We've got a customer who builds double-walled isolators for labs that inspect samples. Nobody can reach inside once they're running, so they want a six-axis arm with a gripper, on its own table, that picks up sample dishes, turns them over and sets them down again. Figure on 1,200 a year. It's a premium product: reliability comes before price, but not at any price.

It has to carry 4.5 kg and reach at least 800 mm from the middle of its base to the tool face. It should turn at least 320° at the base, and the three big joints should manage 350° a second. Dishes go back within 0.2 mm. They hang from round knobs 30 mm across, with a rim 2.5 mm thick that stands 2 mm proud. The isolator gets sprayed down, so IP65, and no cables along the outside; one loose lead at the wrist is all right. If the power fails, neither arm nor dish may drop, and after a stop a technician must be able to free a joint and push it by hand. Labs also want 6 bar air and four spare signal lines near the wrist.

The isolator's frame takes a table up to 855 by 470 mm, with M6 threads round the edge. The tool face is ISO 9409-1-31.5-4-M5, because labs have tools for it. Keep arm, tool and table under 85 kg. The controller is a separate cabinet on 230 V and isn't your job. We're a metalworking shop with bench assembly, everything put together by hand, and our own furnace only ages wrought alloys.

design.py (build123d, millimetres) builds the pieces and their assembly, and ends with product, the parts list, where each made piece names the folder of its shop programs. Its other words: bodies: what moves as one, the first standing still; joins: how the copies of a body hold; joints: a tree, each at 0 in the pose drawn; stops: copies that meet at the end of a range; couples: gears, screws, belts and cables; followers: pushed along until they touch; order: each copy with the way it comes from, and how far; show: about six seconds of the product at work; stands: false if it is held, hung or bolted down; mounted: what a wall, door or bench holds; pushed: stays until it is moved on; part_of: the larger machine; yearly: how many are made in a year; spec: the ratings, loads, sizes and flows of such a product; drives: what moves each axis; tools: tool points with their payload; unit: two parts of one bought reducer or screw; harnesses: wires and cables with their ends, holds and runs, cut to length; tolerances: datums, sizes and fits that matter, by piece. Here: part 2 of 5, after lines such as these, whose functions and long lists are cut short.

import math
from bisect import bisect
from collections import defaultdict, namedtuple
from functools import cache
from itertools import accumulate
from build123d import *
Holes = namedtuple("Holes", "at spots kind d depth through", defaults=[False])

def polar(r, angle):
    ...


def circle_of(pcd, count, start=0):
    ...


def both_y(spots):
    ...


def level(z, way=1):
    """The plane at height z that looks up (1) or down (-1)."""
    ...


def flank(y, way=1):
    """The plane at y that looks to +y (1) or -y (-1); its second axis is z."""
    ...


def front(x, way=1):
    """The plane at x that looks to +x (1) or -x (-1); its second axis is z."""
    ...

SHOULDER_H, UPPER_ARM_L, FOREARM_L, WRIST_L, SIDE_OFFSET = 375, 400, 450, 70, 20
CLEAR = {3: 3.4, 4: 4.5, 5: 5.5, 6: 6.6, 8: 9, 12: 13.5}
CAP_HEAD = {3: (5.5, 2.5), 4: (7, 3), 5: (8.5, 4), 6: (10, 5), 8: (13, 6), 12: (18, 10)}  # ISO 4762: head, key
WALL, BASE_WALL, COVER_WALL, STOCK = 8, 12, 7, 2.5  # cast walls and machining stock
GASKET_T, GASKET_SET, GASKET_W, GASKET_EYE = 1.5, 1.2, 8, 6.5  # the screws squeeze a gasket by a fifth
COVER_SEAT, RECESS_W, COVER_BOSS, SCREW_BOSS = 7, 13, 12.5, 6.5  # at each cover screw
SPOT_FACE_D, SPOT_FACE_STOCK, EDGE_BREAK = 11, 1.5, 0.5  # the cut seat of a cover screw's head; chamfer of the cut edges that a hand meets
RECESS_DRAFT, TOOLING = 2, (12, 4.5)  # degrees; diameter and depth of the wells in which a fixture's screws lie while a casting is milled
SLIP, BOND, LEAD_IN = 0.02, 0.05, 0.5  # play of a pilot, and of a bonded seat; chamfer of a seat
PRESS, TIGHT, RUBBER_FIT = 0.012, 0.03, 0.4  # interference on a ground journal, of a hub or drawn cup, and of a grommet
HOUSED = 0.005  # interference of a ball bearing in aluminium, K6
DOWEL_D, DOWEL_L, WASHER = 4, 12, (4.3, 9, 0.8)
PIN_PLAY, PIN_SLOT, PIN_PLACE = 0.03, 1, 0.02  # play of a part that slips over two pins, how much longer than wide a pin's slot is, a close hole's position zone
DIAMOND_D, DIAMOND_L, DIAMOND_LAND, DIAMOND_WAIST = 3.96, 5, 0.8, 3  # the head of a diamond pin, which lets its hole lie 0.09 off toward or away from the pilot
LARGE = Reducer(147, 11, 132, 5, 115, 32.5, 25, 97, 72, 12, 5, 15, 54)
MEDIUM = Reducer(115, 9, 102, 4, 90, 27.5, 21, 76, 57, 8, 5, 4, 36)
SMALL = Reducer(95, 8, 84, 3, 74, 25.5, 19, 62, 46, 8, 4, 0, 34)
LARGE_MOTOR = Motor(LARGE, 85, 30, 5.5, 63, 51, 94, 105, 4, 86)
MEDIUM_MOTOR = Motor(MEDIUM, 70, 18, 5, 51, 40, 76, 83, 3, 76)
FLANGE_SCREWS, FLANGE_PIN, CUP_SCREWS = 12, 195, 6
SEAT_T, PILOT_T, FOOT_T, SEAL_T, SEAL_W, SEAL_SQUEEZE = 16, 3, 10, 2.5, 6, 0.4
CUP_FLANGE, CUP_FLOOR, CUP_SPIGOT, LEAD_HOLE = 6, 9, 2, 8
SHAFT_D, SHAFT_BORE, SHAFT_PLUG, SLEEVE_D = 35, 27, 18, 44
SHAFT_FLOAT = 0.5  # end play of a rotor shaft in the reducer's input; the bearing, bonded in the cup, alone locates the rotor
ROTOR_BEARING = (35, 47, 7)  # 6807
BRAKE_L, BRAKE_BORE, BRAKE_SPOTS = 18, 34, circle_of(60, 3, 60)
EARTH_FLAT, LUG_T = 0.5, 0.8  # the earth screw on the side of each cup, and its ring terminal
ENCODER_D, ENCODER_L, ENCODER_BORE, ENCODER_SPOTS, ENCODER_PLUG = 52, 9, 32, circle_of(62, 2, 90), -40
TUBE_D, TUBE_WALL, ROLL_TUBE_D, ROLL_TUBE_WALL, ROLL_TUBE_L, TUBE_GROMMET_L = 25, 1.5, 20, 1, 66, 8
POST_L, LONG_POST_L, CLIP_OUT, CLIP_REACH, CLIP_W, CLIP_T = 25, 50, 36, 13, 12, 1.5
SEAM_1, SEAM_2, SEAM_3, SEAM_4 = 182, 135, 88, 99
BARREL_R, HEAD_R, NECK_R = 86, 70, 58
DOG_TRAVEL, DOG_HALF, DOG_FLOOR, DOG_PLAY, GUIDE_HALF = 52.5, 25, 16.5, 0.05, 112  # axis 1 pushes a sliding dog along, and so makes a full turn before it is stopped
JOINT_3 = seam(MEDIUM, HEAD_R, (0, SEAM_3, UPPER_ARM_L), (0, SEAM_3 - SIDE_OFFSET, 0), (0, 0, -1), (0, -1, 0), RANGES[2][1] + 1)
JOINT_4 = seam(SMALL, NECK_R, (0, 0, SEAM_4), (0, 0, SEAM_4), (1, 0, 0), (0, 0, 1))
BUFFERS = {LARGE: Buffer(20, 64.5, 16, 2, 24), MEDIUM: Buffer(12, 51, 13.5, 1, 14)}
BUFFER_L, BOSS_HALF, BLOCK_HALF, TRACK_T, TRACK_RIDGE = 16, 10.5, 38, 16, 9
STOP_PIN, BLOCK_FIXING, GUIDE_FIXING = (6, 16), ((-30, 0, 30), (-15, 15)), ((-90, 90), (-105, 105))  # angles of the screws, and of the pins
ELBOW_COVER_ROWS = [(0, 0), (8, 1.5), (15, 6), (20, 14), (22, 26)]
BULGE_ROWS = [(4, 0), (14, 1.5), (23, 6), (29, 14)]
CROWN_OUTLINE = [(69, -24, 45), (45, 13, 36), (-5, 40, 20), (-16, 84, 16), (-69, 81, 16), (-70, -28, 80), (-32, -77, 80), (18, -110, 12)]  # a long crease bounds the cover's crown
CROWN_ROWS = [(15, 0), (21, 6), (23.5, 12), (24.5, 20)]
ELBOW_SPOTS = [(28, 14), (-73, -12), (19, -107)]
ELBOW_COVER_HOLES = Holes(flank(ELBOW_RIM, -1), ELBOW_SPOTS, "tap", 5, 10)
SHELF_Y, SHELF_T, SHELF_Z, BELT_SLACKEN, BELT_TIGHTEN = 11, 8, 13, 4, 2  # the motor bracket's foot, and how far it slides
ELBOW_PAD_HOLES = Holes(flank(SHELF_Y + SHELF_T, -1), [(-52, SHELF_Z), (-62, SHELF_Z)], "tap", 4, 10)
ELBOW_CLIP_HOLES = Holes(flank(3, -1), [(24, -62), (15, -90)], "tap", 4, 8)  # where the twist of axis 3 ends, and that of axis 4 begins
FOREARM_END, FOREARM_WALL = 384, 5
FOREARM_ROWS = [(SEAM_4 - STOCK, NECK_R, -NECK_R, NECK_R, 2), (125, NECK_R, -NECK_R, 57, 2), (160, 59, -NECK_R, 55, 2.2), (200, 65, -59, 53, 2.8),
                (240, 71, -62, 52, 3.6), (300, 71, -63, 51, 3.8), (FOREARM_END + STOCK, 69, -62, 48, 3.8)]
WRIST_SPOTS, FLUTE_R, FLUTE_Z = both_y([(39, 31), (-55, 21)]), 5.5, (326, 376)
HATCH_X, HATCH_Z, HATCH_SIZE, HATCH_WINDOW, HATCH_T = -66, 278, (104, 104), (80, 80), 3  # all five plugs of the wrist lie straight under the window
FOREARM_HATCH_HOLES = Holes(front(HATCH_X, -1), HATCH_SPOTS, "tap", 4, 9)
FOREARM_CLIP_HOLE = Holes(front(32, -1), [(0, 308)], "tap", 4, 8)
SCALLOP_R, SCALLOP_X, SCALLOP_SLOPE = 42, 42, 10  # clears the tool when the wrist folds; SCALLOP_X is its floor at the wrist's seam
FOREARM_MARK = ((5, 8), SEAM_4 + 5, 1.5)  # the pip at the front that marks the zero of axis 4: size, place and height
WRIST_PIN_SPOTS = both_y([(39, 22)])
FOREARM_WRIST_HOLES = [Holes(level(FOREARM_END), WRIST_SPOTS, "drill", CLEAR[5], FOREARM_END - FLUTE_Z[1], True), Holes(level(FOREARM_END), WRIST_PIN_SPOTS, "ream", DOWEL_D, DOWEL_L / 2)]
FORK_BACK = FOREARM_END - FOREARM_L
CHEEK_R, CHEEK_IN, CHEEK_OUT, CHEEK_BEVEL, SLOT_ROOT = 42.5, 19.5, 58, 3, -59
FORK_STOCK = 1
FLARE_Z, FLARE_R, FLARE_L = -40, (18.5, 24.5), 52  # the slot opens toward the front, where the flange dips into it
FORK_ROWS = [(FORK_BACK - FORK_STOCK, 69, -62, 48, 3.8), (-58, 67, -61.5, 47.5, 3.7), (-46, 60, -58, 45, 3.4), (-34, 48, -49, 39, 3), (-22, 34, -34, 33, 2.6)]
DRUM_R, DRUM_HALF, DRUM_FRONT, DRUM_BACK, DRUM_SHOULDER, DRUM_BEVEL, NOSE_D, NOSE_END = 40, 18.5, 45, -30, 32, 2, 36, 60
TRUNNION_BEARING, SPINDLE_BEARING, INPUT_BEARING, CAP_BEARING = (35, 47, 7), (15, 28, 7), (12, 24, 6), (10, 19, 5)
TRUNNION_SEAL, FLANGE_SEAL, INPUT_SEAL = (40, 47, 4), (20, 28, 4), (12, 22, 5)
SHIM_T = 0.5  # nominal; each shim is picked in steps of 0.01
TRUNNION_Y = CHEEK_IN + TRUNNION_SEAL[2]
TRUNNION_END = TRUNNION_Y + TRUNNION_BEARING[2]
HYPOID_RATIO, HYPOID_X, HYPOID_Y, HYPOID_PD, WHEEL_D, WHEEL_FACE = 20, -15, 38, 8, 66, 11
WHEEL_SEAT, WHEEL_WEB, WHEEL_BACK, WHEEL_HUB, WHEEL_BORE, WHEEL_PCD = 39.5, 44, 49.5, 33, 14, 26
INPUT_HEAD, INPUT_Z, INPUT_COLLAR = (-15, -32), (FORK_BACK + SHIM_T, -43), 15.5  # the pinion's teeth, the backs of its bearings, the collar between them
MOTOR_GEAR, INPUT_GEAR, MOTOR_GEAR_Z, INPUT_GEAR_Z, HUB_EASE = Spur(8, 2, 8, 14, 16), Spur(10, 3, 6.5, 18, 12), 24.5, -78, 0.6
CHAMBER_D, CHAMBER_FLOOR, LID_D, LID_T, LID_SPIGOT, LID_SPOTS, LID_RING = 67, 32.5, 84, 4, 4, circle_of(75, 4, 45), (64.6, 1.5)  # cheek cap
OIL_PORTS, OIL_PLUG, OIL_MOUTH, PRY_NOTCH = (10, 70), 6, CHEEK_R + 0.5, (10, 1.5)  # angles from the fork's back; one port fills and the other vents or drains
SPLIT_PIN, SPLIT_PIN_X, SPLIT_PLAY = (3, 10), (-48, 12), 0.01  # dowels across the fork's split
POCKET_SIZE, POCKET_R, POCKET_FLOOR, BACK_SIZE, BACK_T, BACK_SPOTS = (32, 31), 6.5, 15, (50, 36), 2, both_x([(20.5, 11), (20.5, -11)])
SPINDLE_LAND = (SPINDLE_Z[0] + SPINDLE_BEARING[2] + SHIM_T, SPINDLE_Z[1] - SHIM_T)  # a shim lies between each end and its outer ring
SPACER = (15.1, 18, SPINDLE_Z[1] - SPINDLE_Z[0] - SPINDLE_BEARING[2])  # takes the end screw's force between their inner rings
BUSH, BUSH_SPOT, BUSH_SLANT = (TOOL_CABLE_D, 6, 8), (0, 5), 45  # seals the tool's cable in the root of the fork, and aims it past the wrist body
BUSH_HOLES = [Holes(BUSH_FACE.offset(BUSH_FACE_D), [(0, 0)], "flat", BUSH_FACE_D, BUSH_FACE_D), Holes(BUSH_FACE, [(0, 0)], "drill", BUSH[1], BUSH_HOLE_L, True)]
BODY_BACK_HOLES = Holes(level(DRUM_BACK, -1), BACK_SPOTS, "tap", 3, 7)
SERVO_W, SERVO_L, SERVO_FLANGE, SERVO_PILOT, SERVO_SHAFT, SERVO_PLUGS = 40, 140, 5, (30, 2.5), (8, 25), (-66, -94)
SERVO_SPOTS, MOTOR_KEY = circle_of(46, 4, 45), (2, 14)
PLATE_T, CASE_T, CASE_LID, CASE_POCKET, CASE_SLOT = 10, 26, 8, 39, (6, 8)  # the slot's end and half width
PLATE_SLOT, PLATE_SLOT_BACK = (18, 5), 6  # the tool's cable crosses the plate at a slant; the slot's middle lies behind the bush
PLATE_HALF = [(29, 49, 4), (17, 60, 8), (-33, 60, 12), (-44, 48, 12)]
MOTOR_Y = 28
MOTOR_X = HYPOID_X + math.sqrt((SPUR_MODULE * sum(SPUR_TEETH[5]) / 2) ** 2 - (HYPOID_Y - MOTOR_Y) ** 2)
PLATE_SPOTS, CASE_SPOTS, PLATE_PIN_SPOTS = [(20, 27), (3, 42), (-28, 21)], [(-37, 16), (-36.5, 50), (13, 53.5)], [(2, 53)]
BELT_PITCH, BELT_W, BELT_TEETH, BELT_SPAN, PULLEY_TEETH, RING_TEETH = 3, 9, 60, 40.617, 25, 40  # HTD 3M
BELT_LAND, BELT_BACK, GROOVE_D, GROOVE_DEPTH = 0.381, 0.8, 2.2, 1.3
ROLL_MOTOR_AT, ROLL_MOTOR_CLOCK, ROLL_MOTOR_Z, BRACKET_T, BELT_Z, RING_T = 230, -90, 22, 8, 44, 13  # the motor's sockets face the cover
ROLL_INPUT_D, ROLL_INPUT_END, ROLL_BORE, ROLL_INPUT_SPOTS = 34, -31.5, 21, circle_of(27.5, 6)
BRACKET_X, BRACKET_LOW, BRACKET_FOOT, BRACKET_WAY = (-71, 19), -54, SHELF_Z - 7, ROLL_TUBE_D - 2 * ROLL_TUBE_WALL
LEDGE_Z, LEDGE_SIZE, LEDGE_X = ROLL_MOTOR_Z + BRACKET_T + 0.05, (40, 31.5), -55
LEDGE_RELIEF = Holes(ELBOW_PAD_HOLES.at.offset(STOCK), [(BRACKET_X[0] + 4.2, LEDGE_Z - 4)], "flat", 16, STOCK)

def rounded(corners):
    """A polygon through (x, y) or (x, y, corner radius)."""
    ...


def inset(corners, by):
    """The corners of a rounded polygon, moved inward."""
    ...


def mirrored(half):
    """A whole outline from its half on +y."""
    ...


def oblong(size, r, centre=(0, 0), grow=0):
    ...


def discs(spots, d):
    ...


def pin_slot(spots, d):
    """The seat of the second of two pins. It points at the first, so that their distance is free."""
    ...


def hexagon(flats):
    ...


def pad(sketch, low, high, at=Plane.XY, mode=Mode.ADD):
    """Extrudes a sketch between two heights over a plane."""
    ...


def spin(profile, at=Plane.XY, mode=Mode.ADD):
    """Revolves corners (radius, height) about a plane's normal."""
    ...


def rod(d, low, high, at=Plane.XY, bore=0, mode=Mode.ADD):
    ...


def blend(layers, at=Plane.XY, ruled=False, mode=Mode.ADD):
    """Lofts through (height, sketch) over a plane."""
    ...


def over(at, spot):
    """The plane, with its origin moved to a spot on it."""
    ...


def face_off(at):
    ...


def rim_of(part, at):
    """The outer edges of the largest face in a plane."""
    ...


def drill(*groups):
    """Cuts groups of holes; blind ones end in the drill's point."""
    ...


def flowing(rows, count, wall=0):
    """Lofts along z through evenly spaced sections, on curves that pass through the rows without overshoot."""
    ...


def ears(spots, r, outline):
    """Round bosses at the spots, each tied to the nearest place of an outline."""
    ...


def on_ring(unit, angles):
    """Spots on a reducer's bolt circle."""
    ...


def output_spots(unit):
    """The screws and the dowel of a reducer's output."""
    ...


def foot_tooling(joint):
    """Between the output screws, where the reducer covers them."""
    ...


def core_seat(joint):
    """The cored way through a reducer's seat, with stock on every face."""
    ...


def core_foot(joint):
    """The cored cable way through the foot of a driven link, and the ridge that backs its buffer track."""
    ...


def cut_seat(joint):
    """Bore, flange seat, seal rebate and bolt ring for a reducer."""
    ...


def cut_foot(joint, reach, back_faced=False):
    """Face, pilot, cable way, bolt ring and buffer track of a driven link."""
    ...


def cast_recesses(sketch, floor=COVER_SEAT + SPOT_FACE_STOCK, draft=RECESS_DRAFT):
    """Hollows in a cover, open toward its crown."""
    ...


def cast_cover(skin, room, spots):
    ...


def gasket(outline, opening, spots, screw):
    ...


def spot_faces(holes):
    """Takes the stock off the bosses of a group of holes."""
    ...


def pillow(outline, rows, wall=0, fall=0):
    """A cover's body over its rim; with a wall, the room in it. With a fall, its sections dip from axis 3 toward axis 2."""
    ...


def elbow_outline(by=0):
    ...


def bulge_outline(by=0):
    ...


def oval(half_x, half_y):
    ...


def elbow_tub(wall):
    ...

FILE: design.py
@cache
def elbow_skin():
    foot, nose = SEAM_3 - SIDE_OFFSET + STOCK, SEAM_4 - 0.5 + STOCK
    with BuildPart() as skin:
        elbow_tub(0)
        spin([(0, -52), (HEAD_R + 1, -52, 44), (HEAD_R + 3, 0), (HEAD_R, foot), (0, foot)], flank(0))
        blend([(z, oval(half, NECK_R - slim)) for z, half, slim in ((-5, HEAD_R - 3, 14), (35, NECK_R + 5, 4), (70, NECK_R + 0.8, 0.3), (nose, NECK_R, 0))])
    return skin.part


@cache
def elbow_room():
    wall, floor, seat = WALL - 1, SEAM_3 - SIDE_OFFSET - PILOT_T - FOOT_T - STOCK, JOINT_4.seat.origin.Z - SEAT_T
    with BuildPart() as room:
        elbow_tub(wall)
        spin([(0, -45), (HEAD_R - wall, -45, 38), (HEAD_R - wall, floor, 5), (0, floor)], flank(0))
        blend([(0, oval(NECK_R, NECK_R - 19)), (seat + 1, oval(NECK_R - wall + 1, NECK_R - wall))])
        pad(oblong((2 * NECK_R, 150), 5), seat, SEAM_4, mode=Mode.SUBTRACT)  # bulkhead that carries reducer 4
        pad(ears(ELBOW_SPOTS, SCREW_BOSS - 0.5, elbow_outline()), -17, STOCK + 2, ELBOW_COVER_HOLES.at, Mode.SUBTRACT)
        pad(oblong((50, 2 * SCREW_BOSS), 6, (-70, SHELF_Z)), -45, 0, ELBOW_PAD_HOLES.at, Mode.SUBTRACT)
        pad(oblong((50, LEDGE_Z - BRACKET_FOOT + 8), 3, (-70, (LEDGE_Z + BRACKET_FOOT) / 2 + 2)), -6, STOCK, ELBOW_PAD_HOLES.at, Mode.SUBTRACT)
        for spot in ELBOW_CLIP_HOLES.spots:
            spin([(0, STOCK), (SCREW_BOSS, STOCK), (SCREW_BOSS + 1.5, -45), (0, -45)], over(ELBOW_CLIP_HOLES.at, spot), Mode.SUBTRACT)
        core_seat(JOINT_4)
        core_foot(JOINT_3)
    return room.part


def elbow_pad():
    """The motor bracket's seat; its ledge keeps the bracket square while it slides to tension the belt."""
    return oblong(LEDGE_SIZE, 8.5, (LEDGE_X, LEDGE_Z - LEDGE_SIZE[1] / 2))


def make_elbow():
    with BuildPart() as elbow:
        add(elbow_skin())
        add(elbow_room(), mode=Mode.SUBTRACT)
        face_off(ELBOW_COVER_HOLES.at)
        cut_foot(JOINT_3, HEAD_R + 2)
        cut_seat(JOINT_4)
        pad(elbow_pad(), 0, STOCK + 1, ELBOW_PAD_HOLES.at, Mode.SUBTRACT)
        drill(ELBOW_COVER_HOLES, LEDGE_RELIEF, ELBOW_PAD_HOLES, spot_faces(ELBOW_CLIP_HOLES), ELBOW_CLIP_HOLES, *foot_tooling(JOINT_3))
    return elbow.part


@cache
def elbow_cover_skin():
    with BuildPart() as skin:
        pillow(elbow_outline, ELBOW_COVER_ROWS)
        pillow(bulge_outline, BULGE_ROWS)
        blend([(height, rounded(inset(CROWN_OUTLINE, by))) for height, by in CROWN_ROWS])
        cast_recesses(ears(ELBOW_SPOTS, RECESS_W / 2, elbow_outline(-10)), draft=4 * RECESS_DRAFT)
    return skin.part


@cache
def elbow_cover_room():
    with BuildPart() as room:
        pillow(elbow_outline, ELBOW_COVER_ROWS, COVER_WALL)
        pillow(bulge_outline, BULGE_ROWS, COVER_WALL)
        pad(ears(ELBOW_SPOTS, COVER_BOSS, elbow_outline()), -5, BULGE_ROWS[-1][0], mode=Mode.SUBTRACT)
    return room.part


def make_elbow_cover():
    return cast_cover(elbow_cover_skin(), elbow_cover_room(), ELBOW_SPOTS)


def make_elbow_gasket():
    return gasket(elbow_outline(), elbow_outline(GASKET_W - 1), ELBOW_SPOTS, 5)


# ==== Forearm
def flute(spot, grow=0):
    """The scoop that lets a wrist screw in; grown, the boss behind it."""
    way, r = math.copysign(1, spot[0]), FLUTE_R + grow
    with BuildSketch(mode=Mode.PRIVATE) as scoop:
        with BuildLine():
            x, y = polar(r, 100)
            ThreePointArc((way * x, y), (-way * r, 0), (way * x, -y))
            Polyline((way * x, -y), (way * 25, -y - 4.6), (way * 25, y + 4.6), (way * x, y))
        make_face()
    layers = [(FLUTE_Z[0] - grow, 17), (FLUTE_Z[1] - 22, 0), (FLUTE_Z[1] + 5 * grow, 0)]
    blend([(z, Pos(spot[0] + way * out, spot[1]) * scoop.sketch) for z, out in layers], ruled=True, mode=Mode.SUBTRACT)


def cut_scallop(shift=0, wall=0):
    """The hollow between the front screws, which runs on into the fork; with a wall, the swelling behind it."""
    z, x = polar(1, -SCALLOP_SLOPE)
    rod(2 * (SCALLOP_R + wall), -80, 30, Plane((SCALLOP_X + SCALLOP_R / z, 0, FOREARM_END + shift), x_dir=(z, 0, -x), z_dir=(x, 0, z)), mode=Mode.SUBTRACT)


@cache
def forearm_skin():
    with BuildPart() as skin:
        flowing(FOREARM_ROWS, 20)
        cut_scallop()
        for spot in WRIST_SPOTS:
            flute(spot)
        blend([(-34, oblong(HATCH_SIZE, 10, (0, HATCH_Z), 5)), (STOCK, oblong(HATCH_SIZE, 10, (0, HATCH_Z)))], FOREARM_HATCH_HOLES.at)
        size, z, height = FOREARM_MARK
        blend([(-2, oblong(size, 1.5, (0, z), 1)), (height, oblong(size, 1.5, (0, z)))], front(NECK_R))
    return skin.part


@cache
def forearm_room():
    with BuildPart() as room:
        flowing(FOREARM_ROWS, 20, FOREARM_WALL)
        cut_scallop(wall=FOREARM_WALL)
        face_off(level(SEAM_4 + PILOT_T + FOOT_T + STOCK, -1))
        pad(oblong(HATCH_SIZE, 10, (0, HATCH_Z)), -15, 0, FOREARM_HATCH_HOLES.at, Mode.SUBTRACT)
        pad(oblong(HATCH_WINDOW, 8, (0, HATCH_Z)), -30, STOCK + 1, FOREARM_HATCH_HOLES.at)
        spin([(0, STOCK), (SCREW_BOSS, STOCK), (SCREW_BOSS + 1, -18), (0, -18)], over(FOREARM_CLIP_HOLE.at, FOREARM_CLIP_HOLE.spots[0]), Mode.SUBTRACT)
        for spot in WRIST_SPOTS:
            flute(spot, 3)
        pad(oblong((20, 60), 3, (44, 0)), FLUTE_Z[1] - 1, FOREARM_END + 5, mode=Mode.SUBTRACT)  # land for the dowels
        core_foot(JOINT_4)
    return room.part


def make_forearm():
    with BuildPart() as forearm:
        add(forearm_skin())
        add(forearm_room(), mode=Mode.SUBTRACT)
        face_off(level(FOREARM_END))
        face_off(FOREARM_HATCH_HOLES.at)
        for face in (FOREARM_HATCH_HOLES.at, level(FOREARM_END)):
            chamfer(rim_of(forearm, face), EDGE_BREAK)
        cut_foot(JOINT_4, NECK_R + 2, back_faced=True)
        drill(spot_faces(FOREARM_CLIP_HOLE), FOREARM_CLIP_HOLE, FOREARM_HATCH_HOLES, *FOREARM_WRIST_HOLES)
    return forearm.part


# ==== Standard parts
def socket_screw(profile, key, top, depth):
    with BuildPart() as screw:
        spin(profile)
        pad(hexagon(key), top - depth, top, mode=Mode.SUBTRACT)
    return screw.part


def shank(m, length):
    return [(0, -length), (0.4 * m, -length), (m / 2, 0.1 * m - length)]


@cache
def make_cap_screw(m, length):
    head, key = CAP_HEAD[m]
    return socket_screw([*shank(m, length), (m / 2, 0), (head / 2, 0), (head / 2, 0.9 * m), (head / 2 - 0.1 * m, m), (0, m)], key, m, 0.55 * m)


@cache
def make_button_screw(m, length):
    head = [(0.95 * m, 0), (0.95 * m, 0.1 * m), (0.75 * m, 0.38 * m), (0.42 * m, 0.55 * m), (0, 0.55 * m)]
    return socket_screw([*shank(m, length), (m / 2, 0), *head], {3: 2, 4: 2.5, 5: 3, 6: 4}[m], 0.55 * m, 0.35 * m)


@cache
def make_sunk_screw(m, length):
    return socket_screw([*shank(m, length), (m / 2, -0.62 * m), (1.12 * m, 0), (0, 0)], {3: 2, 6: 4}[m], 0, 0.4 * m)


def make_set_screw(m, length):
    return socket_screw([*shank(m, length), (m / 2, 0), (0, 0)], m / 2, 0, m / 2)


@cache
def make_dowel(d, length):
    with BuildPart() as pin:
        spin([(0, 0), (d / 2 - 0.3, 0), (d / 2, 0.6), (d / 2, length - 0.6), (d / 2 - 0.3, length), (0, length)])
    return pin.part


@cache
def make_diamond_pin():
    """Clocks a part that a pilot centres. The round shank lies under z = 0; the head bears on its two lands, on y, only."""
    shank_r, r = (DOWEL_D + PRESS) / 2, DIAMOND_D / 2
    with BuildPart() as pin:
        spin([(0, 0), (r, 0), (r, DIAMOND_L - 1.5), (r - LEAD_IN, DIAMOND_L), (0, DIAMOND_L)])
        flanks = [(DIAMOND_LAND / 2, -r), (DIAMOND_WAIST / 2, 0), (DIAMOND_LAND / 2, r)]
        pad(rounded(flanks + [(-x, -y) for x, y in flanks]), 0, DIAMOND_L, mode=Mode.INTERSECT)
        spin([(0, -DOWEL_L / 2), (shank_r - 0.3, -DOWEL_L / 2), (shank_r, 0.6 - DOWEL_L / 2), (shank_r, 0), (0, 0)])
    return pin.part


@cache
def make_ring(bore, d, width):
    with BuildPart() as ring:
        rod(d, 0, width, bore=bore)
    return ring.part


def key_outline(width, length):
    with BuildSketch() as sketch:
        SlotOverall(length, width, rotation=90)
    return sketch.sketch


@cache
def make_key(width, length):
    """DIN 6885 A; its origin lies on the shaft's surface."""
    with BuildPart() as key:
        pad(key_outline(width, length), -0.6 * width, 0.4 * width)
    return key.part


def cut_keyseat(at, width, length):
    pad(key_outline(width, length), -0.6 * width, 1, at, Mode.SUBTRACT)


def keyway_to(bore, width):
    return bore / 2 + 0.4 * width + 0.2


def cut_keyway(bore, width, low, high):
    to = keyway_to(bore, width)
    pad(rounded([(0, -width / 2), (to, -width / 2), (to, width / 2), (0, width / 2)]), low, high, mode=Mode.SUBTRACT)


def race(size, play):
    """The ball track between the rings of a bearing."""
    bore, d, w = size
    r, ball = bore / 2 + 0.16 * (d - bore) + play, 0.1 * (d - bore)
    return [(r, 0.3), (r, 0.3 * w - play), (r + ball, 0.4 * w - play), (r + ball, 0.6 * w + play), (r, 0.7 * w + play), (r, w - 0.3)]


@cache
def make_inner_ring(size):
    (bore, _, w), track = size, race(size, 0)
    with BuildPart() as ring:
        spin([(bore / 2, w), (bore / 2, 0), (track[0][0], 0), *track[1:-1], (track[0][0], w)])
    return ring.part


@cache
def make_outer_ring(size):
    bore, d, w = size
    land = d / 2 - 0.14 * (d - bore)
    with BuildPart() as ring:
        spin([(d / 2, w), (d / 2, 0), (land, 0), (land, 0.3), *race(size, 0.04), (land, w - 0.3), (land, w)])
    return ring.part


@cache
def make_shaft_seal(size):
    (bore, d, w), back = size, 1
    with BuildPart() as seal:
        spin([(d / 2, 0), (d / 2, w), (d / 2 - back, w), (d / 2 - back, back), (bore / 2 + 1.4, back), (bore / 2 + 1.2, w - 0.6),
              (bore / 2 + 0.4, w - 0.6), (bore / 2 - 0.1, w - 1.2), (bore / 2 + 0.5, 0)])
    return seal.part


@cache
def make_o_ring(bore, cord):
    with BuildPart() as ring:
        Torus((bore + cord) / 2, cord / 2)
    return ring.part


def seal_profile(r):
    """From the lip's tip round the inside, the heel and the gap under the lip. The tip runs 3.4 inside the seam, clear of the next link's cast edge."""
    inner, tip = r - SEAL_W + BOND / 2, SEAL_T + SEAL_SQUEEZE
    return [(r - 3.4, tip), (inner, 1.9), (inner, 0), (r - 0.6, 0), (r - 0.6, 1), (inner + 0.9, 1), (inner + 0.9, 1.25), (r - 3.05, tip - 0.85)]


@cache
def make_face_seal(r):
    """Moulded to suit the narrow seam, and bonded in its rebate. The lip is at its free height, and runs greased on the next link's machined face."""
    with BuildPart() as seal:
        spin(seal_profile(r))
    return seal.part


@cache
def make_post(m, length):
    """A hexagon standoff with a stud below and a thread above."""
    with BuildPart() as post:
        pad(hexagon(CAP_HEAD[m][0]), 0, length)
        spin([*shank(m, m + 2), (m / 2, 0), (0, 0)])
        rod(m, length - 2 * m + 1, length, mode=Mode.SUBTRACT)
    return post.part


@cache
def make_grommet(d, wall):
    """Lines a hole that wires pass; its stem is drawn at its free size."""
    stem = (d + RUBBER_FIT) / 2
    with BuildPart() as bush:
        spin([(d / 2 - 0.7, -wall), (d / 2 - 0.1, -wall), (stem, 0.8 - wall), (stem, 0), (d / 2 + 1, 0), (d / 2 + 1, 1), (d / 2 - 0.7, 1, 0.8)])
    return bush.part


def clip_centre(d):
    return 0, CLIP_REACH, d / 2 + CLIP_T


@cache
def make_clip(d):
    """A lined P-clip: the screw at the origin, the cable along x."""
    _, y, z = clip_centre(d)
    with BuildPart() as clip:
        pad(oblong((CLIP_W - 1, y + 5), 2, (0, (y - 5) / 2)), 0, CLIP_T)
        rod(d + 2 * CLIP_T - 0.2, -CLIP_W / 2, CLIP_W / 2, over(front(0), (y, z)))
        rod(d, -CLIP_W / 2, CLIP_W / 2, over(front(0), (y, z + 0.05)), mode=Mode.SUBTRACT)
        rod(CLEAR[4], 0, CLIP_T, mode=Mode.SUBTRACT)
    return clip.part


# ==== End stops of axes 1 to 3, in their reducer's coordinates
# The controller slows each axis along a monitored ramp toward its limit, and drops the brakes if it runs faster; the buffers take what is left.
# On axes 1 and 2 a second buffer is bonded in each end of the track: the pair gives 14 mm and takes some 60 J, and the brake 100 J more over that stroke.
# Peak torque and weight together put 9 kN on the block of axis 2: 28 MPa on the buffers, and 155 MPa of shear in its two pins.
def sector(inner, outer, start, end):
    with BuildSketch() as sketch:
        with BuildLine():
            for r in (inner, outer):
                CenterArc((0, 0), r, start, end - start)
            for angle in (start, end):
                Line(polar(inner, angle), polar(outer, angle))
        make_face()
    return sketch.sketch


def stop_foot(unit, start, end):
    """Fills the ring between the reducer's body and the housing's mouth."""
    return sector(unit.body_d / 2 + 0.1, unit.flange_d / 2 + 1.4, start, end)


def buffer_z(unit):
    """Foot and top of the buffers."""
    top = unit.out_z - PILOT_T + TRACK_T - 0.5
    return top - BUFFER_L, top


def buffer_spots(unit, angle):
    return both_y([polar(BUFFERS[unit].r, -angle)])


def stop_boss(unit):
    return sector(unit.body_d / 2 + 0.1, unit.flange_d / 2, -BOSS_HALF, BOSS_HALF) - discs(buffer_spots(unit, BUFFERS[unit].at), BUFFERS[unit].d + BOND)


def stop_holes(unit, fixing, top):
    screws, pins = (on_ring(unit, angles) for angles in fixing)
    seat = unit.flange_t + unit.screw
    return [Holes(level(top), screws, "flat", CAP_HEAD[unit.screw][0] + 0.5, top - seat), Holes(level(seat), screws, "drill", CLEAR[unit.screw], unit.screw, True),
            Holes(level(top), pins, "ream", STOP_PIN[0] + PIN_PLAY, top - unit.flange_t, True)]


def make_stop_block(unit):
    foot, top = buffer_z(unit)
    with BuildPart() as block:
        pad(stop_foot(unit, -BLOCK_HALF, BLOCK_HALF), unit.flange_t, foot)
        pad(stop_boss(unit), foot, top)
        drill(*stop_holes(unit, BLOCK_FIXING, top))
    return block.part


def make_stop_dog():
    foot, top = buffer_z(LARGE)
    with BuildPart() as dog:
        pad(stop_foot(LARGE, -DOG_HALF, DOG_HALF), DOG_FLOOR + DOG_PLAY, foot)
        pad(stop_boss(LARGE), foot, top)
    return dog.part


GUIDE_TOP, GUIDE_WAY = LARGE.out_z - PILOT_T - 1, DOG_TRAVEL + DOG_HALF
GUIDE_WELLS = [(x, y) for x, y in circle_of(LARGE.pcd, FLANGE_SCREWS) if abs(math.degrees(math.atan2(y, x))) < GUIDE_WAY]  # over the heads of the flange's screws
GUIDE_HOLES = [*stop_holes(LARGE, (GUIDE_FIXING[0], GUIDE_FIXING[1][:1]), GUIDE_TOP), Holes(level(DOG_FLOOR), GUIDE_WELLS, "drill", 9, DOG_FLOOR - LARGE.flange_t, True)]


def guide_way():
    return sector(LARGE.body_d / 2 - 10.5, LARGE.flange_d / 2 + 12, -GUIDE_WAY, GUIDE_WAY)


def guide_slot():
    """The dog's blow lies across it."""
    return pin_slot(on_ring(LARGE, GUIDE_FIXING[1]), STOP_PIN[0])


def make_dog_guide():
    """The dog slides in grease on its floor, between its two raised ends."""
    with BuildPart() as guide:
        pad(stop_foot(LARGE, -GUIDE_HALF, GUIDE_HALF), LARGE.flange_t, GUIDE_TOP)
        pad(guide_way(), DOG_FLOOR, GUIDE_TOP, mode=Mode.SUBTRACT)
        pad(guide_slot(), LARGE.flange_t, GUIDE_TOP, mode=Mode.SUBTRACT)
        drill(*GUIDE_HOLES)
    return guide.part


def make_stop_buffer(unit):
    with BuildPart() as buffer:
        rod(BUFFERS[unit].d, 0, BUFFER_L)
    return buffer.part


# ==== Reducers
def input_spots(unit):
    motor = {LARGE: LARGE_MOTOR, MEDIUM: MEDIUM_MOTOR}[unit]
    return Holes(level(-unit.depth, -1), circle_of(motor.cup_pcd, CUP_SCREWS, 30), "tap", motor.cup_screw, 8, True)


def output_threads(unit):
    return Holes(level(unit.out_z), output_spots(unit)[0], "tap", unit.out_screw, 11, True)


@cache
def make_reducer_housing(unit):
    body, flange, top = (unit.body_d - SLIP) / 2, unit.flange_d / 2, unit.out_z - PILOT_T - 1
    way, track = (ROLL_BORE + 5 if unit is SMALL else SLEEVE_D) / 2 + 0.05, unit.out_d / 2 + 0.05
    with BuildPart() as housing:
        spin([(way, -unit.depth), (body - 0.8, -unit.depth), (body, 0.8 - unit.depth), (body, 0), (flange, 0), (flange, unit.flange_t), (body, unit.flange_t),
              (body, top), (track, top), (track, 12), (track + 3, 9), (track, 6), (track, 2), (way, 2)])
        at = level(unit.flange_t)
        drill(Holes(at, circle_of(unit.pcd, FLANGE_SCREWS), "drill", CLEAR[unit.screw], unit.flange_t, True),
              Holes(at, on_ring(unit, [FLANGE_PIN]), "ream", DOWEL_D, unit.flange_t, True))
        if unit is not SMALL:
            stator = (LARGE_MOTOR if unit is LARGE else MEDIUM_MOTOR).d
            rod(stator, -unit.depth - CUP_SPIGOT, -unit.depth, bore=stator - 8)
            drill(input_spots(unit), Holes(at, on_ring(unit, BLOCK_FIXING[1] + GUIDE_FIXING[1]), "ream", STOP_PIN[0], unit.flange_t, True))
    return housing.part


@cache
def make_reducer_output(unit):
    """Turns on crossed rollers in the housing, and holds the guide tube."""
    r, tube = (unit.out_d - SLIP) / 2, ((ROLL_TUBE_D if unit is SMALL else TUBE_D) + BOND) / 2
    with BuildPart() as output:
        spin([(tube, 2.3), (r, 2.3), (r, 6), (r + 3, 9), (r, 12), (r, unit.out_z - 0.5), (r - 0.5, unit.out_z), (tube, unit.out_z)])
        drill(output_threads(unit), Holes(level(unit.out_z), output_spots(unit)[1], "ream", DOWEL_D, DOWEL_L / 2, True))
    return output.part


ROLL_INPUT_THREADS = Holes(level(ROLL_INPUT_END, -1), ROLL_INPUT_SPOTS, "tap", 3, 5, True)


@cache
def make_reducer_input(unit):
    with BuildPart() as sleeve:
        if unit is SMALL:
            rod(ROLL_BORE + 5, ROLL_INPUT_END, 2, bore=ROLL_BORE)
            rod(ROLL_INPUT_D - SLIP, ROLL_INPUT_END, -unit.depth - 0.4, bore=ROLL_BORE)
            drill(ROLL_INPUT_THREADS)
        else:
            rod(SLEEVE_D, -unit.depth, 2, bore=SHAFT_BORE)
            rod(SHAFT_D, -unit.depth, SHAFT_PLUG - unit.depth, mode=Mode.SUBTRACT)
            cut_keyway(SHAFT_D, 3, -unit.depth, SHAFT_PLUG - unit.depth)
    return sleeve.part


# ==== Motors of axes 1 to 3, in their reducer's coordinates
def stack_z(motor):
    """Back and front of the laminations."""
    ahead = -motor.reducer.depth - CUP_SPIGOT - 2 - motor.coil
    return ahead - motor.stack, ahead


def cup_end(motor):
    return stack_z(motor)[0] - motor.coil - 3 - CUP_FLOOR


def brake_end(motor):
    return cup_end(motor) - BRAKE_L


def shaft_end(motor):
    return brake_end(motor) - ENCODER_L


def lead_z(motor):
    return stack_z(motor)[0] - 3.5


def cup_profile(motor):
    mouth, end, shoulder, bore = -motor.reducer.depth, cup_end(motor), stack_z(motor)[0], (motor.d + BOND) / 2
    flange, r, seat, floor = motor.reducer.body_d / 2 - 0.3, motor.cup_d / 2, (ROTOR_BEARING[1] + SLIP) / 2, end + CUP_FLOOR
    outside = [(r - 0.5, end), (r, end + 0.5), (r, mouth - CUP_FLANGE), (flange, mouth - CUP_FLANGE), (flange, mouth)]
    inside = [(bore + 0.5, mouth), (bore, mouth - 0.5), (bore, shoulder), (motor.d / 2 - 1, shoulder), (motor.d / 2 - 1, floor), (seat + 0.5, floor),
              (seat, floor - 0.5), (seat, floor - ROTOR_BEARING[2]), (seat - 1.5, floor - ROTOR_BEARING[2]), (seat - 1.5, end)]
    return outside, inside


def cup_holes(motor):
    flange = level(-motor.reducer.depth - CUP_FLANGE, -1)
    earth, earth_spot = flank(-motor.cup_d / 2, -1), [(0, cup_end(motor) + 5)]
    return [Holes(flange, input_spots(motor.reducer).spots, "drill", CLEAR[motor.cup_screw], CUP_FLANGE, True),
            Holes(level(cup_end(motor), -1), BRAKE_SPOTS, "tap", 3, CUP_FLOOR, True),
            Holes(front(motor.cup_d / 2), [(0, lead_z(motor))], "drill", LEAD_HOLE, 7, True),
            Holes(earth, earth_spot, "flat", 10, EARTH_FLAT), Holes(earth.offset(-EARTH_FLAT), earth_spot, "tap", 4, 7)]


@cache
def make_motor_cup(motor):
    with BuildPart() as cup:
        spin(sum(cup_profile(motor), []))
        drill(*cup_holes(motor))
    return cup.part


def shaft_profile(motor):
    """From the reducer's end to the encoder's."""
    tip, rotor, floor, end = SHAFT_PLUG - SHAFT_FLOAT - motor.reducer.depth, stack_z(motor)[0] - 2, cup_end(motor) + CUP_FLOOR, shaft_end(motor)
    r, seat, step, brake, encoder = SHAFT_D / 2, (motor.bore - BOND) / 2, -motor.reducer.depth - 3, (BRAKE_BORE + TIGHT) / 2, (ENCODER_BORE - SLIP) / 2
    return [(r - 0.5, tip), (r, tip - 0.5), (r, step), (seat - 0.5, step), (seat, step - 0.5), (seat, rotor), (seat + 1.5, rotor), (seat + 1.5, rotor - 3),
            (r + 1.8, rotor - 3), (r + 1.8, floor), (r + PRESS / 2, floor), (r + PRESS / 2, cup_end(motor) - 2), (brake, cup_end(motor) - 2), (brake, brake_end(motor) - 1),
            (encoder, brake_end(motor) - 1), (encoder, end + 0.5), (encoder - 0.5, end)]

def shaft_keys(motor):
    return over(front(SHAFT_D / 2), (0, SHAFT_PLUG / 2 - motor.reducer.depth)), over(front(BRAKE_BORE / 2), (0, cup_end(motor) - BRAKE_L / 2))


@cache
def make_rotor_shaft(motor):
    outside = shaft_profile(motor)
    with BuildPart() as shaft:
        spin([(SHAFT_BORE / 2, outside[0][1]), *outside, (SHAFT_BORE / 2, outside[-1][1])])
        for at in shaft_keys(motor):
            cut_keyseat(at, 3, 10)
    return shaft.part


@cache
def make_stator(motor):
    with BuildPart() as stack:
        rod(motor.d, *stack_z(motor), bore=motor.gap_d)
        pad(discs(circle_of(motor.gap_d, 18, 10), 1.6), *stack_z(motor), mode=Mode.SUBTRACT)
    return stack.part


@cache
def make_windings(motor):
    (back, ahead), inner, outer = stack_z(motor), motor.gap_d / 2 + 1.3, motor.d / 2 - 2.2
    with BuildPart() as coils:
        for z, tall in ((back, -motor.coil), (ahead, motor.coil)):
            spin([(inner, z), (outer, z), (outer, z + tall, 1.5), (inner, z + tall, 1.5)])
    return coils.part


@cache
def make_rotor(motor):
    back, ahead = stack_z(motor)
    with BuildPart() as rotor:
        rod(motor.gap_d - 1.2, back - 2, ahead + 2, bore=motor.bore)
    return rotor.part


ENCODER_THREADS = Holes(level(-BRAKE_L, -1), ENCODER_SPOTS, "tap", 3, 6, True)
POST_THREAD = Holes(level(-BRAKE_L, -1), [(CLIP_OUT, -CLIP_REACH)], "tap", 4, 7, True)


def make_brake(d, *threads):
    """Magnet, springs and armature; its face on z = 0."""
    with BuildPart() as brake:
        spin([(21, 0), (d / 2, 0), (d / 2, -BRAKE_L), (21, -BRAKE_L), (21, -6.2), (26.3, -6.2), (26.3, -2.8), (21, -2.8)])
        back = level(-BRAKE_L, -1)
        drill(Holes(back, BRAKE_SPOTS, "drill", CLEAR[3], BRAKE_L, True), Holes(back, BRAKE_SPOTS, "flat", 6.2, 4), ENCODER_THREADS, *threads)
    return brake.part


@cache
def make_brake_disc():
    with BuildPart() as disc:
        rod(41, 2 - BRAKE_L, -2, bore=BRAKE_BORE)
        rod(52, -6, -3, bore=40)
        cut_keyway(BRAKE_BORE, 3, -BRAKE_L, 0)
    return disc.part


@cache
def make_encoder():
    with BuildPart() as encoder:
        rod(ENCODER_D, -ENCODER_L, 0)
        pad(oblong((9, 70), 4), -3, 0)
        pad(Rot(0, 0, ENCODER_PLUG) * oblong((8, 12), 0.5, (ENCODER_D / 2 - 2, 0)), -ENCODER_L, -3)
        spin([(0, 0), (18.5, 0), (18.5, -2.8), (23.3, -2.8), (23.3, -5.2), (18.5, -5.2), (18.5, -ENCODER_L), (0, -ENCODER_L)], mode=Mode.SUBTRACT)
        drill(Holes(level(0), ENCODER_SPOTS, "drill", CLEAR[3], 3, True))
    return encoder.part


@cache
def make_encoder_disc():
    with BuildPart() as disc:
        rod(36, -ENCODER_L, -1, bore=ENCODER_BORE)
        rod(46, -5, -3, bore=35)
    return disc.part


def tube_length(motor):
    return motor.reducer.out_z - shaft_end(motor) + 1


@cache
def make_guide_tube(d, wall, length):
    with BuildPart() as tube:
        rod(d, -length, 0, bore=d - 2 * wall)
    return tube.part


# ==== Servo motor and belt drive of axis 4
SERVO_KEY = over(front(SERVO_SHAFT[0] / 2), (0, 15))


@cache
def make_servo():
    """Its face on z = 0, its sockets on +x."""
    with BuildPart() as case:
        pad(oblong((SERVO_W, SERVO_W), 4), -SERVO_L, 0)
        pad(ears(SERVO_SPOTS, 4.2, discs([(0, 0)], 70)), -SERVO_L, -SERVO_FLANGE, mode=Mode.SUBTRACT)
        rod(SERVO_PILOT[0] - SLIP, 0, SERVO_PILOT[1])
        for z, size in zip(SERVO_PLUGS, ((21, 13), (14, 11))):
            pad(oblong(size, 1, (0, z)), 0, 3, front(SERVO_W / 2))
        drill(Holes(level(0), SERVO_SPOTS, "drill", CLEAR[4], SERVO_FLANGE, True))
        rod(SERVO_SHAFT[0] + 0.1, -12, SERVO_PILOT[1], mode=Mode.SUBTRACT)
        rod(20.4, -60.1, -11.9, mode=Mode.SUBTRACT)
    return case.part


@cache
def make_servo_rotor():
    d, length = SERVO_SHAFT
    with BuildPart() as rotor:
        spin([(0, -60), (10, -60), (10, -12), (d / 2, -12), (d / 2, length - 0.5), (d / 2 - 0.5, length), (0, length)])
        cut_keyseat(SERVO_KEY, *MOTOR_KEY)
    return rotor.part


def pulley_r(teeth):
    return teeth * BELT_PITCH / (2 * math.pi) - BELT_LAND


def groove_spots(teeth):
    return circle_of(2 * (pulley_r(teeth) - GROOVE_DEPTH) + GROOVE_D, teeth)


def belt_point(s, out):
    """The place s along the belt from the ring pulley's far side, and out from the pitch line."""
    big, small = (pulley_r(teeth) + BELT_LAND for teeth in (RING_TEETH, PULLEY_TEETH))
    lean, side = math.asin((big - small) / BELT_SPAN), math.copysign(1, s)
    s, wrap, run = abs(s), big * (math.pi / 2 + lean), BELT_SPAN * math.cos(lean)
    if s < wrap:
        return -(big + out) * math.cos(s / big), side * (big + out) * math.sin(s / big)
    if s < wrap + run:
        return (big + out) * math.sin(lean) + (s - wrap) * math.cos(lean), side * ((big + out) * math.cos(lean) - (s - wrap) * math.sin(lean))
    angle = math.pi / 2 - lean - (s - wrap - run) / small
    return BELT_SPAN + (small + out) * math.cos(angle), side * (small + out) * math.sin(angle)


def make_belt():
    tooth = [(-1, 0), (-0.8, 0.6), (-0.35, 1.1), (0.35, 1.1), (0.8, 0.6), (1, 0)]
    places = [BELT_PITCH * (k - BELT_TEETH // 2) for k in range(BELT_TEETH)]
    with BuildPart() as belt:
        pad(rounded([belt_point(s, BELT_BACK) for s in places]), -BELT_W / 2, BELT_W / 2)
        pad(rounded([belt_point(s + u, -BELT_LAND - deep) for s in places for u, deep in tooth]), -BELT_W / 2, BELT_W / 2, mode=Mode.SUBTRACT)
    return belt.part


PULLEY_SET_SCREW = Holes(flank(10), [(0, -9.5)], "tap", 4, 6.6, True)


def make_motor_pulley():
    """The belt's middle on z = 0. Its one flange lies opposite the ring pulley's, so that it can enter the belt end on."""
    with BuildPart() as pulley:
        rod(2 * pulley_r(PULLEY_TEETH), -5, 5)
        pad(discs(groove_spots(PULLEY_TEETH), GROOVE_D), -5, 5, mode=Mode.SUBTRACT)
        rod(28, -6.2, -5)
        rod(20, -13, -6.2)
        rod(SERVO_SHAFT[0], -13, 7, mode=Mode.SUBTRACT)
        cut_keyway(SERVO_SHAFT[0], MOTOR_KEY[0], -13, 7)
        drill(PULLEY_SET_SCREW)
    return pulley.part


RING_HOLES = [Holes(level(-RING_T, -1), ROLL_INPUT_SPOTS, "drill", CLEAR[3], RING_T, True), Holes(level(-RING_T, -1), ROLL_INPUT_SPOTS, "flat", 6, 1.5),
              Holes(level(-RING_T, -1), groove_spots(RING_TEETH), "flat", GROOVE_D, RING_T - 2.5)]
RING_OUTSIDE = [(pulley_r(RING_TEETH), -RING_T), (pulley_r(RING_TEETH), -2.5), (20.5, -2.5), (20.5, 3)]
RING_INSIDE = [(ROLL_INPUT_D / 2 + 0.4, 3), (ROLL_INPUT_D / 2, 2.6), (ROLL_INPUT_D / 2, 0), (ROLL_BORE / 2 + 0.5, 0), (ROLL_BORE / 2 + 0.5, -RING_T)]


def make_ring_pulley():
    """Seats on the input of reducer 4 at z = 0."""
    with BuildPart() as pulley:
        spin(RING_OUTSIDE + RING_INSIDE)
        drill(*RING_HOLES)
    return pulley.part


ROLL_MOTOR_SPOT = polar(BELT_SPAN, ROLL_MOTOR_AT)
BRACKET_OUTLINE = [(BRACKET_X[0], SHELF_Y + SHELF_T, 2), (BRACKET_X[0], -5, 5), (-49, -22, 9), (-49, BRACKET_LOW, 5), (-3, BRACKET_LOW, 5), (-3, -22, 9),
                   (BRACKET_X[1], -5, 5), (BRACKET_X[1], SHELF_Y + SHELF_T, 1)]
BRACKET_FACE_HOLES = [Holes(level(ROLL_MOTOR_Z + BRACKET_T), [(ROLL_MOTOR_SPOT[0] + x, ROLL_MOTOR_SPOT[1] + y) for x, y in SERVO_SPOTS], "tap", 4, BRACKET_T, True),
                      Holes(level(ROLL_MOTOR_Z + BRACKET_T), [(0, 0)], "drill", BRACKET_WAY, BRACKET_T, True)]


def bracket_slot():
    """Both screws stand in it: the pulleys close by 2.5 to take the belt, and part by 1.3 to tension it."""
    (near, _), (far, _) = ELBOW_PAD_HOLES.spots
    ends = (-near - BELT_TIGHTEN, BELT_SLACKEN - far)
    with BuildSketch() as slot:
        with Locations((sum(ends) / 2, SHELF_Z)):
            SlotCenterToCenter(ends[1] - ends[0], CLEAR[4])
    return slot.sketch


def make_motor_bracket():
    with BuildPart() as bracket:
        pad(rounded(BRACKET_OUTLINE), BRACKET_FOOT, ROLL_MOTOR_Z + BRACKET_T)
        pad(oblong((200, 100), 1, (0, SHELF_Y - 50)), 0, ROLL_MOTOR_Z, mode=Mode.SUBTRACT)
        pad(discs([ROLL_MOTOR_SPOT], SERVO_PILOT[0]), 0, ROLL_MOTOR_Z + BRACKET_T, mode=Mode.SUBTRACT)
        pad(bracket_slot(), -SHELF_T, 0, flank(SHELF_Y + SHELF_T), Mode.SUBTRACT)
        drill(*BRACKET_FACE_HOLES)
    return bracket.part


# ==== Wrist
def cheek(side, y):
    """A plane across axis 5 that looks out of that side; its x points to the pinion's side."""
    return Plane((0, side * y, 0), x_dir=(-1, 0, 0), z_dir=(0, side, 0))


@cache
def fork_skin(side):
    """One half of the fork as cast: side 1 lies on +y."""
    with BuildPart() as skin:
        flowing(FORK_ROWS, 8)
        cut_scallop(-FOREARM_L)
        bevel = [(CHEEK_R - CHEEK_BEVEL, CHEEK_IN - 0.5), (CHEEK_R + 0.5, CHEEK_IN + CHEEK_BEVEL)]
        spin([(0, CHEEK_IN - 0.5), *bevel, (LID_D / 2, CHEEK_OUT - LID_T + FORK_STOCK), (0, CHEEK_OUT - LID_T + FORK_STOCK)], Plane((0, 0, 0), x_dir=(0, 0, -1), z_dir=(0, 1, 0)))
        spin([(0, FORK_BACK + 4), (16, FORK_BACK + 4), (14.5, -20), (0, -20)], over(Plane.XY, (HYPOID_X, HYPOID_Y)))
        face_off(flank(-FORK_STOCK, -1))
        pad(oblong((2 * CHEEK_IN, 140), CHEEK_IN - 1.5, (0, SLOT_ROOT + 70)), -80, 80, front(0), Mode.SUBTRACT)
        spin([(0, 0), (FLARE_R[0], 0), (FLARE_R[1], FLARE_L), (0, FLARE_L)], over(front(0), (0, FLARE_Z)).rotated((90, 0, 0)), Mode.SUBTRACT)
        if side < 0:
            mirror(about=Plane.XZ, mode=Mode.REPLACE)
    return skin.part


def fork_back_holes(side):
    back = level(FORK_BACK, -1)
    pinion, screws, pins = ([(x, -side * y) for x, y in spots] for spots in ([(HYPOID_X, HYPOID_Y)], PLATE_SPOTS + CASE_SPOTS, PLATE_PIN_SPOTS))
    bolts, dowels = ([(x, -y) for x, y in spots if side * y > 0] for spots in (WRIST_SPOTS, WRIST_PIN_SPOTS))
    return [Holes(back, pinion, "flat", INPUT_BEARING[1] - 4, INPUT_SEAT + 1 - FORK_BACK), Holes(back, pinion, "flat", INPUT_BEARING[0] + 1, sum(INPUT_HEAD) / 2 - FORK_BACK),
            Holes(back, screws, "tap", 4, 10), Holes(back, bolts, "tap", 5, 9), Holes(back, dowels, "ream", DOWEL_D, DOWEL_L / 2 + 0.5),
            Holes(back, pins, "ream", DOWEL_D, PLATE_PIN_DEPTH)]


INPUT_SEAT, PLATE_PIN_DEPTH = INPUT_Z[1] + INPUT_BEARING[2] + SHIM_T, 5


def fork_lid_holes(side):
    """The cap's screws, and two notches to pry it out."""
    face = cheek(side, CHEEK_OUT - LID_T)
    return [Holes(face, LID_SPOTS, "tap", 3, 7), Holes(face, circle_of(LID_D + 2, 2), "flat", *PRY_NOTCH)]


def fork_oil_holes(side):
    ways = [Vector(-x, 0, z) for x, z in (polar(1, angle) for angle in OIL_PORTS)]
    return [Holes(Plane(way * OIL_MOUTH + Vector(0, side * HYPOID_Y, 0), x_dir=(0, 1, 0), z_dir=way), [(0, 0)], "tap", OIL_PLUG, OIL_MOUTH - CHAMBER_D / 2 + 0.5, True) for way in ways]


def fork_split_holes(side):
    """The dowels are pressed into the left half, and the right one slips over them."""
    return Holes(cheek(-side, 0), [(-x, -side * (FORK_BACK + SPLIT_PIN[0])) for x in SPLIT_PIN_X], "ream", SPLIT_PIN[0] + SPLIT_PLAY * (side < 0), SPLIT_PIN[1] / 2 + 0.5 * (side < 0))


def make_fork_half(side):
    seat, lip, lid = (TRUNNION_BEARING[1] - HOUSED) / 2, TRUNNION_END + SHIM_T, CHEEK_OUT - LID_T
    bore = (INPUT_BEARING[1] - HOUSED) / 2
    with BuildPart() as half:
        add(fork_skin(side))
        face_off(flank(0, -side))
        face_off(level(FORK_BACK, -1))
        spin([(0, CHEEK_IN), (seat + 0.5, CHEEK_IN), (seat, CHEEK_IN + 0.5), (seat, lip), (seat - 2, lip), (seat - 2, CHAMBER_FLOOR), (CHAMBER_D / 2, CHAMBER_FLOOR),
              (CHAMBER_D / 2, lid - 0.8), (CHAMBER_D / 2 + 0.8, lid), (LID_D / 2 + 0.5, lid), (LID_D / 2 + 0.5, CHEEK_OUT + 2), (0, CHEEK_OUT + 2)], cheek(side, 0), Mode.SUBTRACT)
        spin([(0, FORK_BACK), (bore + 0.3, FORK_BACK), (bore, FORK_BACK + 0.3), (bore, INPUT_SEAT), (0, INPUT_SEAT)], over(Plane.XY, (HYPOID_X, side * HYPOID_Y)), Mode.SUBTRACT)
        drill(*fork_back_holes(side), *fork_lid_holes(side), *fork_oil_holes(side), *BUSH_HOLES * (side > 0), fork_split_holes(side))
    return half.part


INPUT_SPOTS, MOTOR_SPOTS = both_y([(HYPOID_X, HYPOID_Y)]), both_y([(MOTOR_X, MOTOR_Y)])
PLATE_WAY = INPUT_SEAL[1] - 2
PLATE_HOLES = [Holes(level(0), both_y(PLATE_SPOTS), "flat", 8, 4.5), Holes(level(0), both_y(PLATE_SPOTS + CASE_SPOTS), "drill", CLEAR[4], PLATE_T, True),
               Holes(level(0), both_y(PLATE_PIN_SPOTS), "ream", DOWEL_D, PLATE_T, True)]


def cut_bores(spots, d, at, depth):
    """Seats with a lead-in, going into a plane."""
    for spot in spots:
        spin([(0, 0), (d / 2 + LEAD_IN, 0), (d / 2, -LEAD_IN), (d / 2, -depth), (0, -depth)], over(at, spot), Mode.SUBTRACT)


def plate_slot():
    return oblong(PLATE_SLOT, 2.2, (BUSH_SPOT[0] - PLATE_SLOT_BACK, -BUSH_SPOT[1]))


def make_wrist_plate():
    """Ties the fork halves, preloads the pinions' bearings and holds their seals; the gear case lies on z = 0."""
    with BuildPart() as plate:
        pad(rounded(mirrored(PLATE_HALF)), -PLATE_T, 0)
        pad(discs(INPUT_SPOTS, PLATE_WAY), -PLATE_T, 0, mode=Mode.SUBTRACT)
        pad(plate_slot(), -PLATE_T, 0, mode=Mode.SUBTRACT)
        cut_bores(INPUT_SPOTS, INPUT_SEAL[1], level(0), INPUT_SEAL[2])
        drill(*PLATE_HOLES)
    return plate.part


CASE_MOTOR_HOLES = Holes(level(CASE_T), [(x + u, y + v) for x, y in MOTOR_SPOTS for u, v in SERVO_SPOTS], "tap", 4, CASE_LID + 2)
CASE_HOLES = [Holes(level(0, -1), both_y(CASE_SPOTS), "drill", CLEAR[4], CASE_T, True), Holes(level(0, -1), both_y(PLATE_PIN_SPOTS), "ream", DOWEL_D, PLATE_PIN_DEPTH + 0.5)]


def case_slot():
    end, half = CASE_SLOT
    return oblong((60, 2 * half), half - 1, (end - 30, 0))


def make_gear_case():
    """Carries motors 5 and 6 and shuts their greased spur pairs in; the tool's cable passes in its slot."""
    with BuildPart() as case:
        pad(rounded(mirrored(PLATE_HALF)) - case_slot(), 0, CASE_T)
        pad(discs(INPUT_SPOTS, CASE_POCKET), 0, CASE_T - CASE_LID, mode=Mode.SUBTRACT)
        cut_bores(MOTOR_SPOTS, SERVO_PILOT[0], level(CASE_T), CASE_T)
        drill(*CASE_HOLES, CASE_MOTOR_HOLES)
    return case.part


LID_HOLES = Holes(level(LID_T), LID_SPOTS, "sink", 3, LID_T, True)
LID_OUTSIDE = [(CHAMBER_D / 2 - 0.4, -LID_SPIGOT), ((CHAMBER_D - SLIP) / 2, 0.4 - LID_SPIGOT), ((CHAMBER_D - SLIP) / 2, 0), (LID_D / 2, 0), (LID_D / 2, LID_T - 1), (LID_D / 2 - 1, LID_T)]
LID_SEAT_R, LID_SEAT_Z = (CAP_BEARING[1] - HOUSED) / 2, SHIM_T + CAP_BEARING[2] - LID_SPIGOT
LID_INSIDE = [(LID_SEAT_R + 0.4, -LID_SPIGOT), (LID_SEAT_R, 0.4 - LID_SPIGOT), (LID_SEAT_R, LID_SEAT_Z), (8, LID_SEAT_Z)]
LID_GROOVE, LID_FLOOR = (-3, -1), 2


@cache
def make_cheek_cap():
    with BuildPart() as lid:
        spin([(0, LID_FLOOR), (LID_INSIDE[-1][0], LID_FLOOR), *LID_INSIDE[::-1], *LID_OUTSIDE, (0, LID_T)])
        rod(CHAMBER_D, *LID_GROOVE, bore=LID_RING[0], mode=Mode.SUBTRACT)
        drill(LID_HOLES)
    return lid.part


TRUNNION_D = TRUNNION_BEARING[0] + PRESS
TRUNNION_STEPS = {1: [(TRUNNION_D, TRUNNION_END), (WHEEL_HUB + 1, WHEEL_SEAT), (WHEEL_BORE - SLIP, WHEEL_WEB + 2)], -1: [(TRUNNION_D, TRUNNION_END)]}
WHEEL_SPOTS, WHEEL_PIN_SPOTS = circle_of(WHEEL_PCD, 6, 30), [(WHEEL_PCD / 2, 0)]


def wheel_seat_holes(at, depth, through=False):
    """Six screws clamp a hypoid wheel on, and carry 42 N m by friction; a dowel clocks it."""
    return [Holes(at, WHEEL_SPOTS, "tap", 4, depth, through), Holes(at, WHEEL_PIN_SPOTS, "ream", DOWEL_D, depth if through else DOWEL_L / 2, through)]


TRUNNION_HOLES = wheel_seat_holes(cheek(1, WHEEL_SEAT), 9)


def drum_flanks():
    """Round about axis 5, with straight shoulders that are drawn on past the nose."""
    x, z = polar(DRUM_R, DRUM_SHOULDER)
    top = NOSE_END + 6
    half = x - (top - z) * z / x
    with BuildSketch() as sketch:
        with BuildLine():
            Polyline((x, z), (half, top), (-half, top), (-x, z))
            ThreePointArc((-x, z), (0, -DRUM_R), (x, z))
        make_face()
    return sketch.sketch


def drum_outline():
    with BuildSketch() as sketch:
        add(drum_flanks())
        with Locations((0, (DRUM_FRONT + DRUM_BACK) / 2)):
            Rectangle(3 * DRUM_R, DRUM_FRONT - DRUM_BACK, mode=Mode.INTERSECT)
    return sketch.sketch


def make_wrist_body():
    seat, (rear, ahead) = (SPINDLE_BEARING[1] - HOUSED) / 2, SPINDLE_LAND
    with BuildPart() as body:
        pad(drum_flanks(), -DRUM_HALF, DRUM_HALF, flank(0))
        chamfer(body.edges().filter_by(Axis.Y, reverse=True), DRUM_BEVEL)
        face_off(level(DRUM_FRONT))
        face_off(level(DRUM_BACK, -1))
        rod(NOSE_D, DRUM_FRONT, NOSE_END)
        for side, steps in TRUNNION_STEPS.items():
            for d, end in steps:
                spin([(0, DRUM_HALF), (d / 2, DRUM_HALF), (d / 2, end - 0.3), (d / 2 - 0.3, end), (0, end)], cheek(side, 0))
        pad(oblong(POCKET_SIZE, POCKET_R), DRUM_BACK, POCKET_FLOOR, mode=Mode.SUBTRACT)
        spin([(0, POCKET_FLOOR), (seat + 0.4, POCKET_FLOOR), (seat, POCKET_FLOOR + 0.4), (seat, rear), (seat - 1.5, rear), (seat - 1.5, ahead), (seat, ahead),
              (seat, NOSE_END - 0.4), (seat + 0.4, NOSE_END), (0, NOSE_END)], mode=Mode.SUBTRACT)
        cut_bores([(0, 0)], 2 * seat, cheek(-1, TRUNNION_END), TRUNNION_END)
        drill(BODY_BACK_HOLES, *TRUNNION_HOLES)
    return body.part


def back_sheet(thickness):
    with BuildPart() as sheet:
        pad(oblong(BACK_SIZE, 3), 0, thickness)
        pad(discs(BACK_SPOTS, CLEAR[3]), 0, thickness, mode=Mode.SUBTRACT)
    return sheet.part


def make_body_cover():
    return back_sheet(BACK_T)


def make_body_gasket():
    """Shuts the gear pocket, which shares one oil bath with the right cheek; both are filled together to half, so that a warm bath stays under 0.25 bar."""
    return back_sheet(GASKET_T)


def make_bearing_spacer():
    with BuildPart() as spacer:
        rod(SPACER[1], 0, SPACER[2], bore=SPACER[0])
    return spacer.part


SEAL_SLEEVE_BORE, SEAL_SLEEVE_L = TRUNNION_D - TIGHT, TRUNNION_Y - DRUM_HALF
SEAL_SLEEVE_OUTSIDE = [(TRUNNION_SEAL[0] / 2 - 0.4, SEAL_SLEEVE_L), (TRUNNION_SEAL[0] / 2, SEAL_SLEEVE_L - 0.7), (TRUNNION_SEAL[0] / 2, 0)]
SEAL_SLEEVE_INSIDE = [(SEAL_SLEEVE_BORE / 2 + LEAD_IN, 0), (SEAL_SLEEVE_BORE / 2, LEAD_IN), (SEAL_SLEEVE_BORE / 2, SEAL_SLEEVE_L)]


def make_seal_sleeve():
    """The hard, plunge-ground track of a trunnion's lip seal; it is also the shoulder of the bearing's inner ring."""
    with BuildPart() as sleeve:
        spin(SEAL_SLEEVE_OUTSIDE + SEAL_SLEEVE_INSIDE)
    return sleeve.part


INPUT_TAIL = INPUT_GEAR_Z - INPUT_GEAR.length + 0.3
INPUT_KEY = (over(front(INPUT_GEAR.bore / 2), (0, INPUT_GEAR_Z - INPUT_GEAR.length / 2)), INPUT_GEAR.key, 10)
INPUT_END_HOLE = Holes(level(INPUT_TAIL, -1), [(0, 0)], "tap", 4, 12)


@cache
def make_hypoid_pinion():
    (tip, heel), (rear, ahead), r = INPUT_HEAD, INPUT_Z, HYPOID_PD / 2
    journal, collar, seat = (INPUT_BEARING[0] + HOUSED) / 2, INPUT_COLLAR / 2, INPUT_GEAR.bore / 2
    with BuildPart() as pinion:
        spin([(0, tip), (r - 0.5, tip), (r, tip - 0.5), (r, heel), (journal, heel - 3), (journal, ahead), (collar, ahead), (collar, rear + INPUT_BEARING[2]),
              (journal, rear + INPUT_BEARING[2]), (journal, INPUT_GEAR_Z + 0.8), (journal - 0.3, INPUT_GEAR_Z), (seat, INPUT_GEAR_Z), (seat, INPUT_TAIL + 0.3),
              (seat - 0.3, INPUT_TAIL), (0, INPUT_TAIL)])
        cut_keyseat(*INPUT_KEY)
        drill(INPUT_END_HOLE)
    return pinion.part
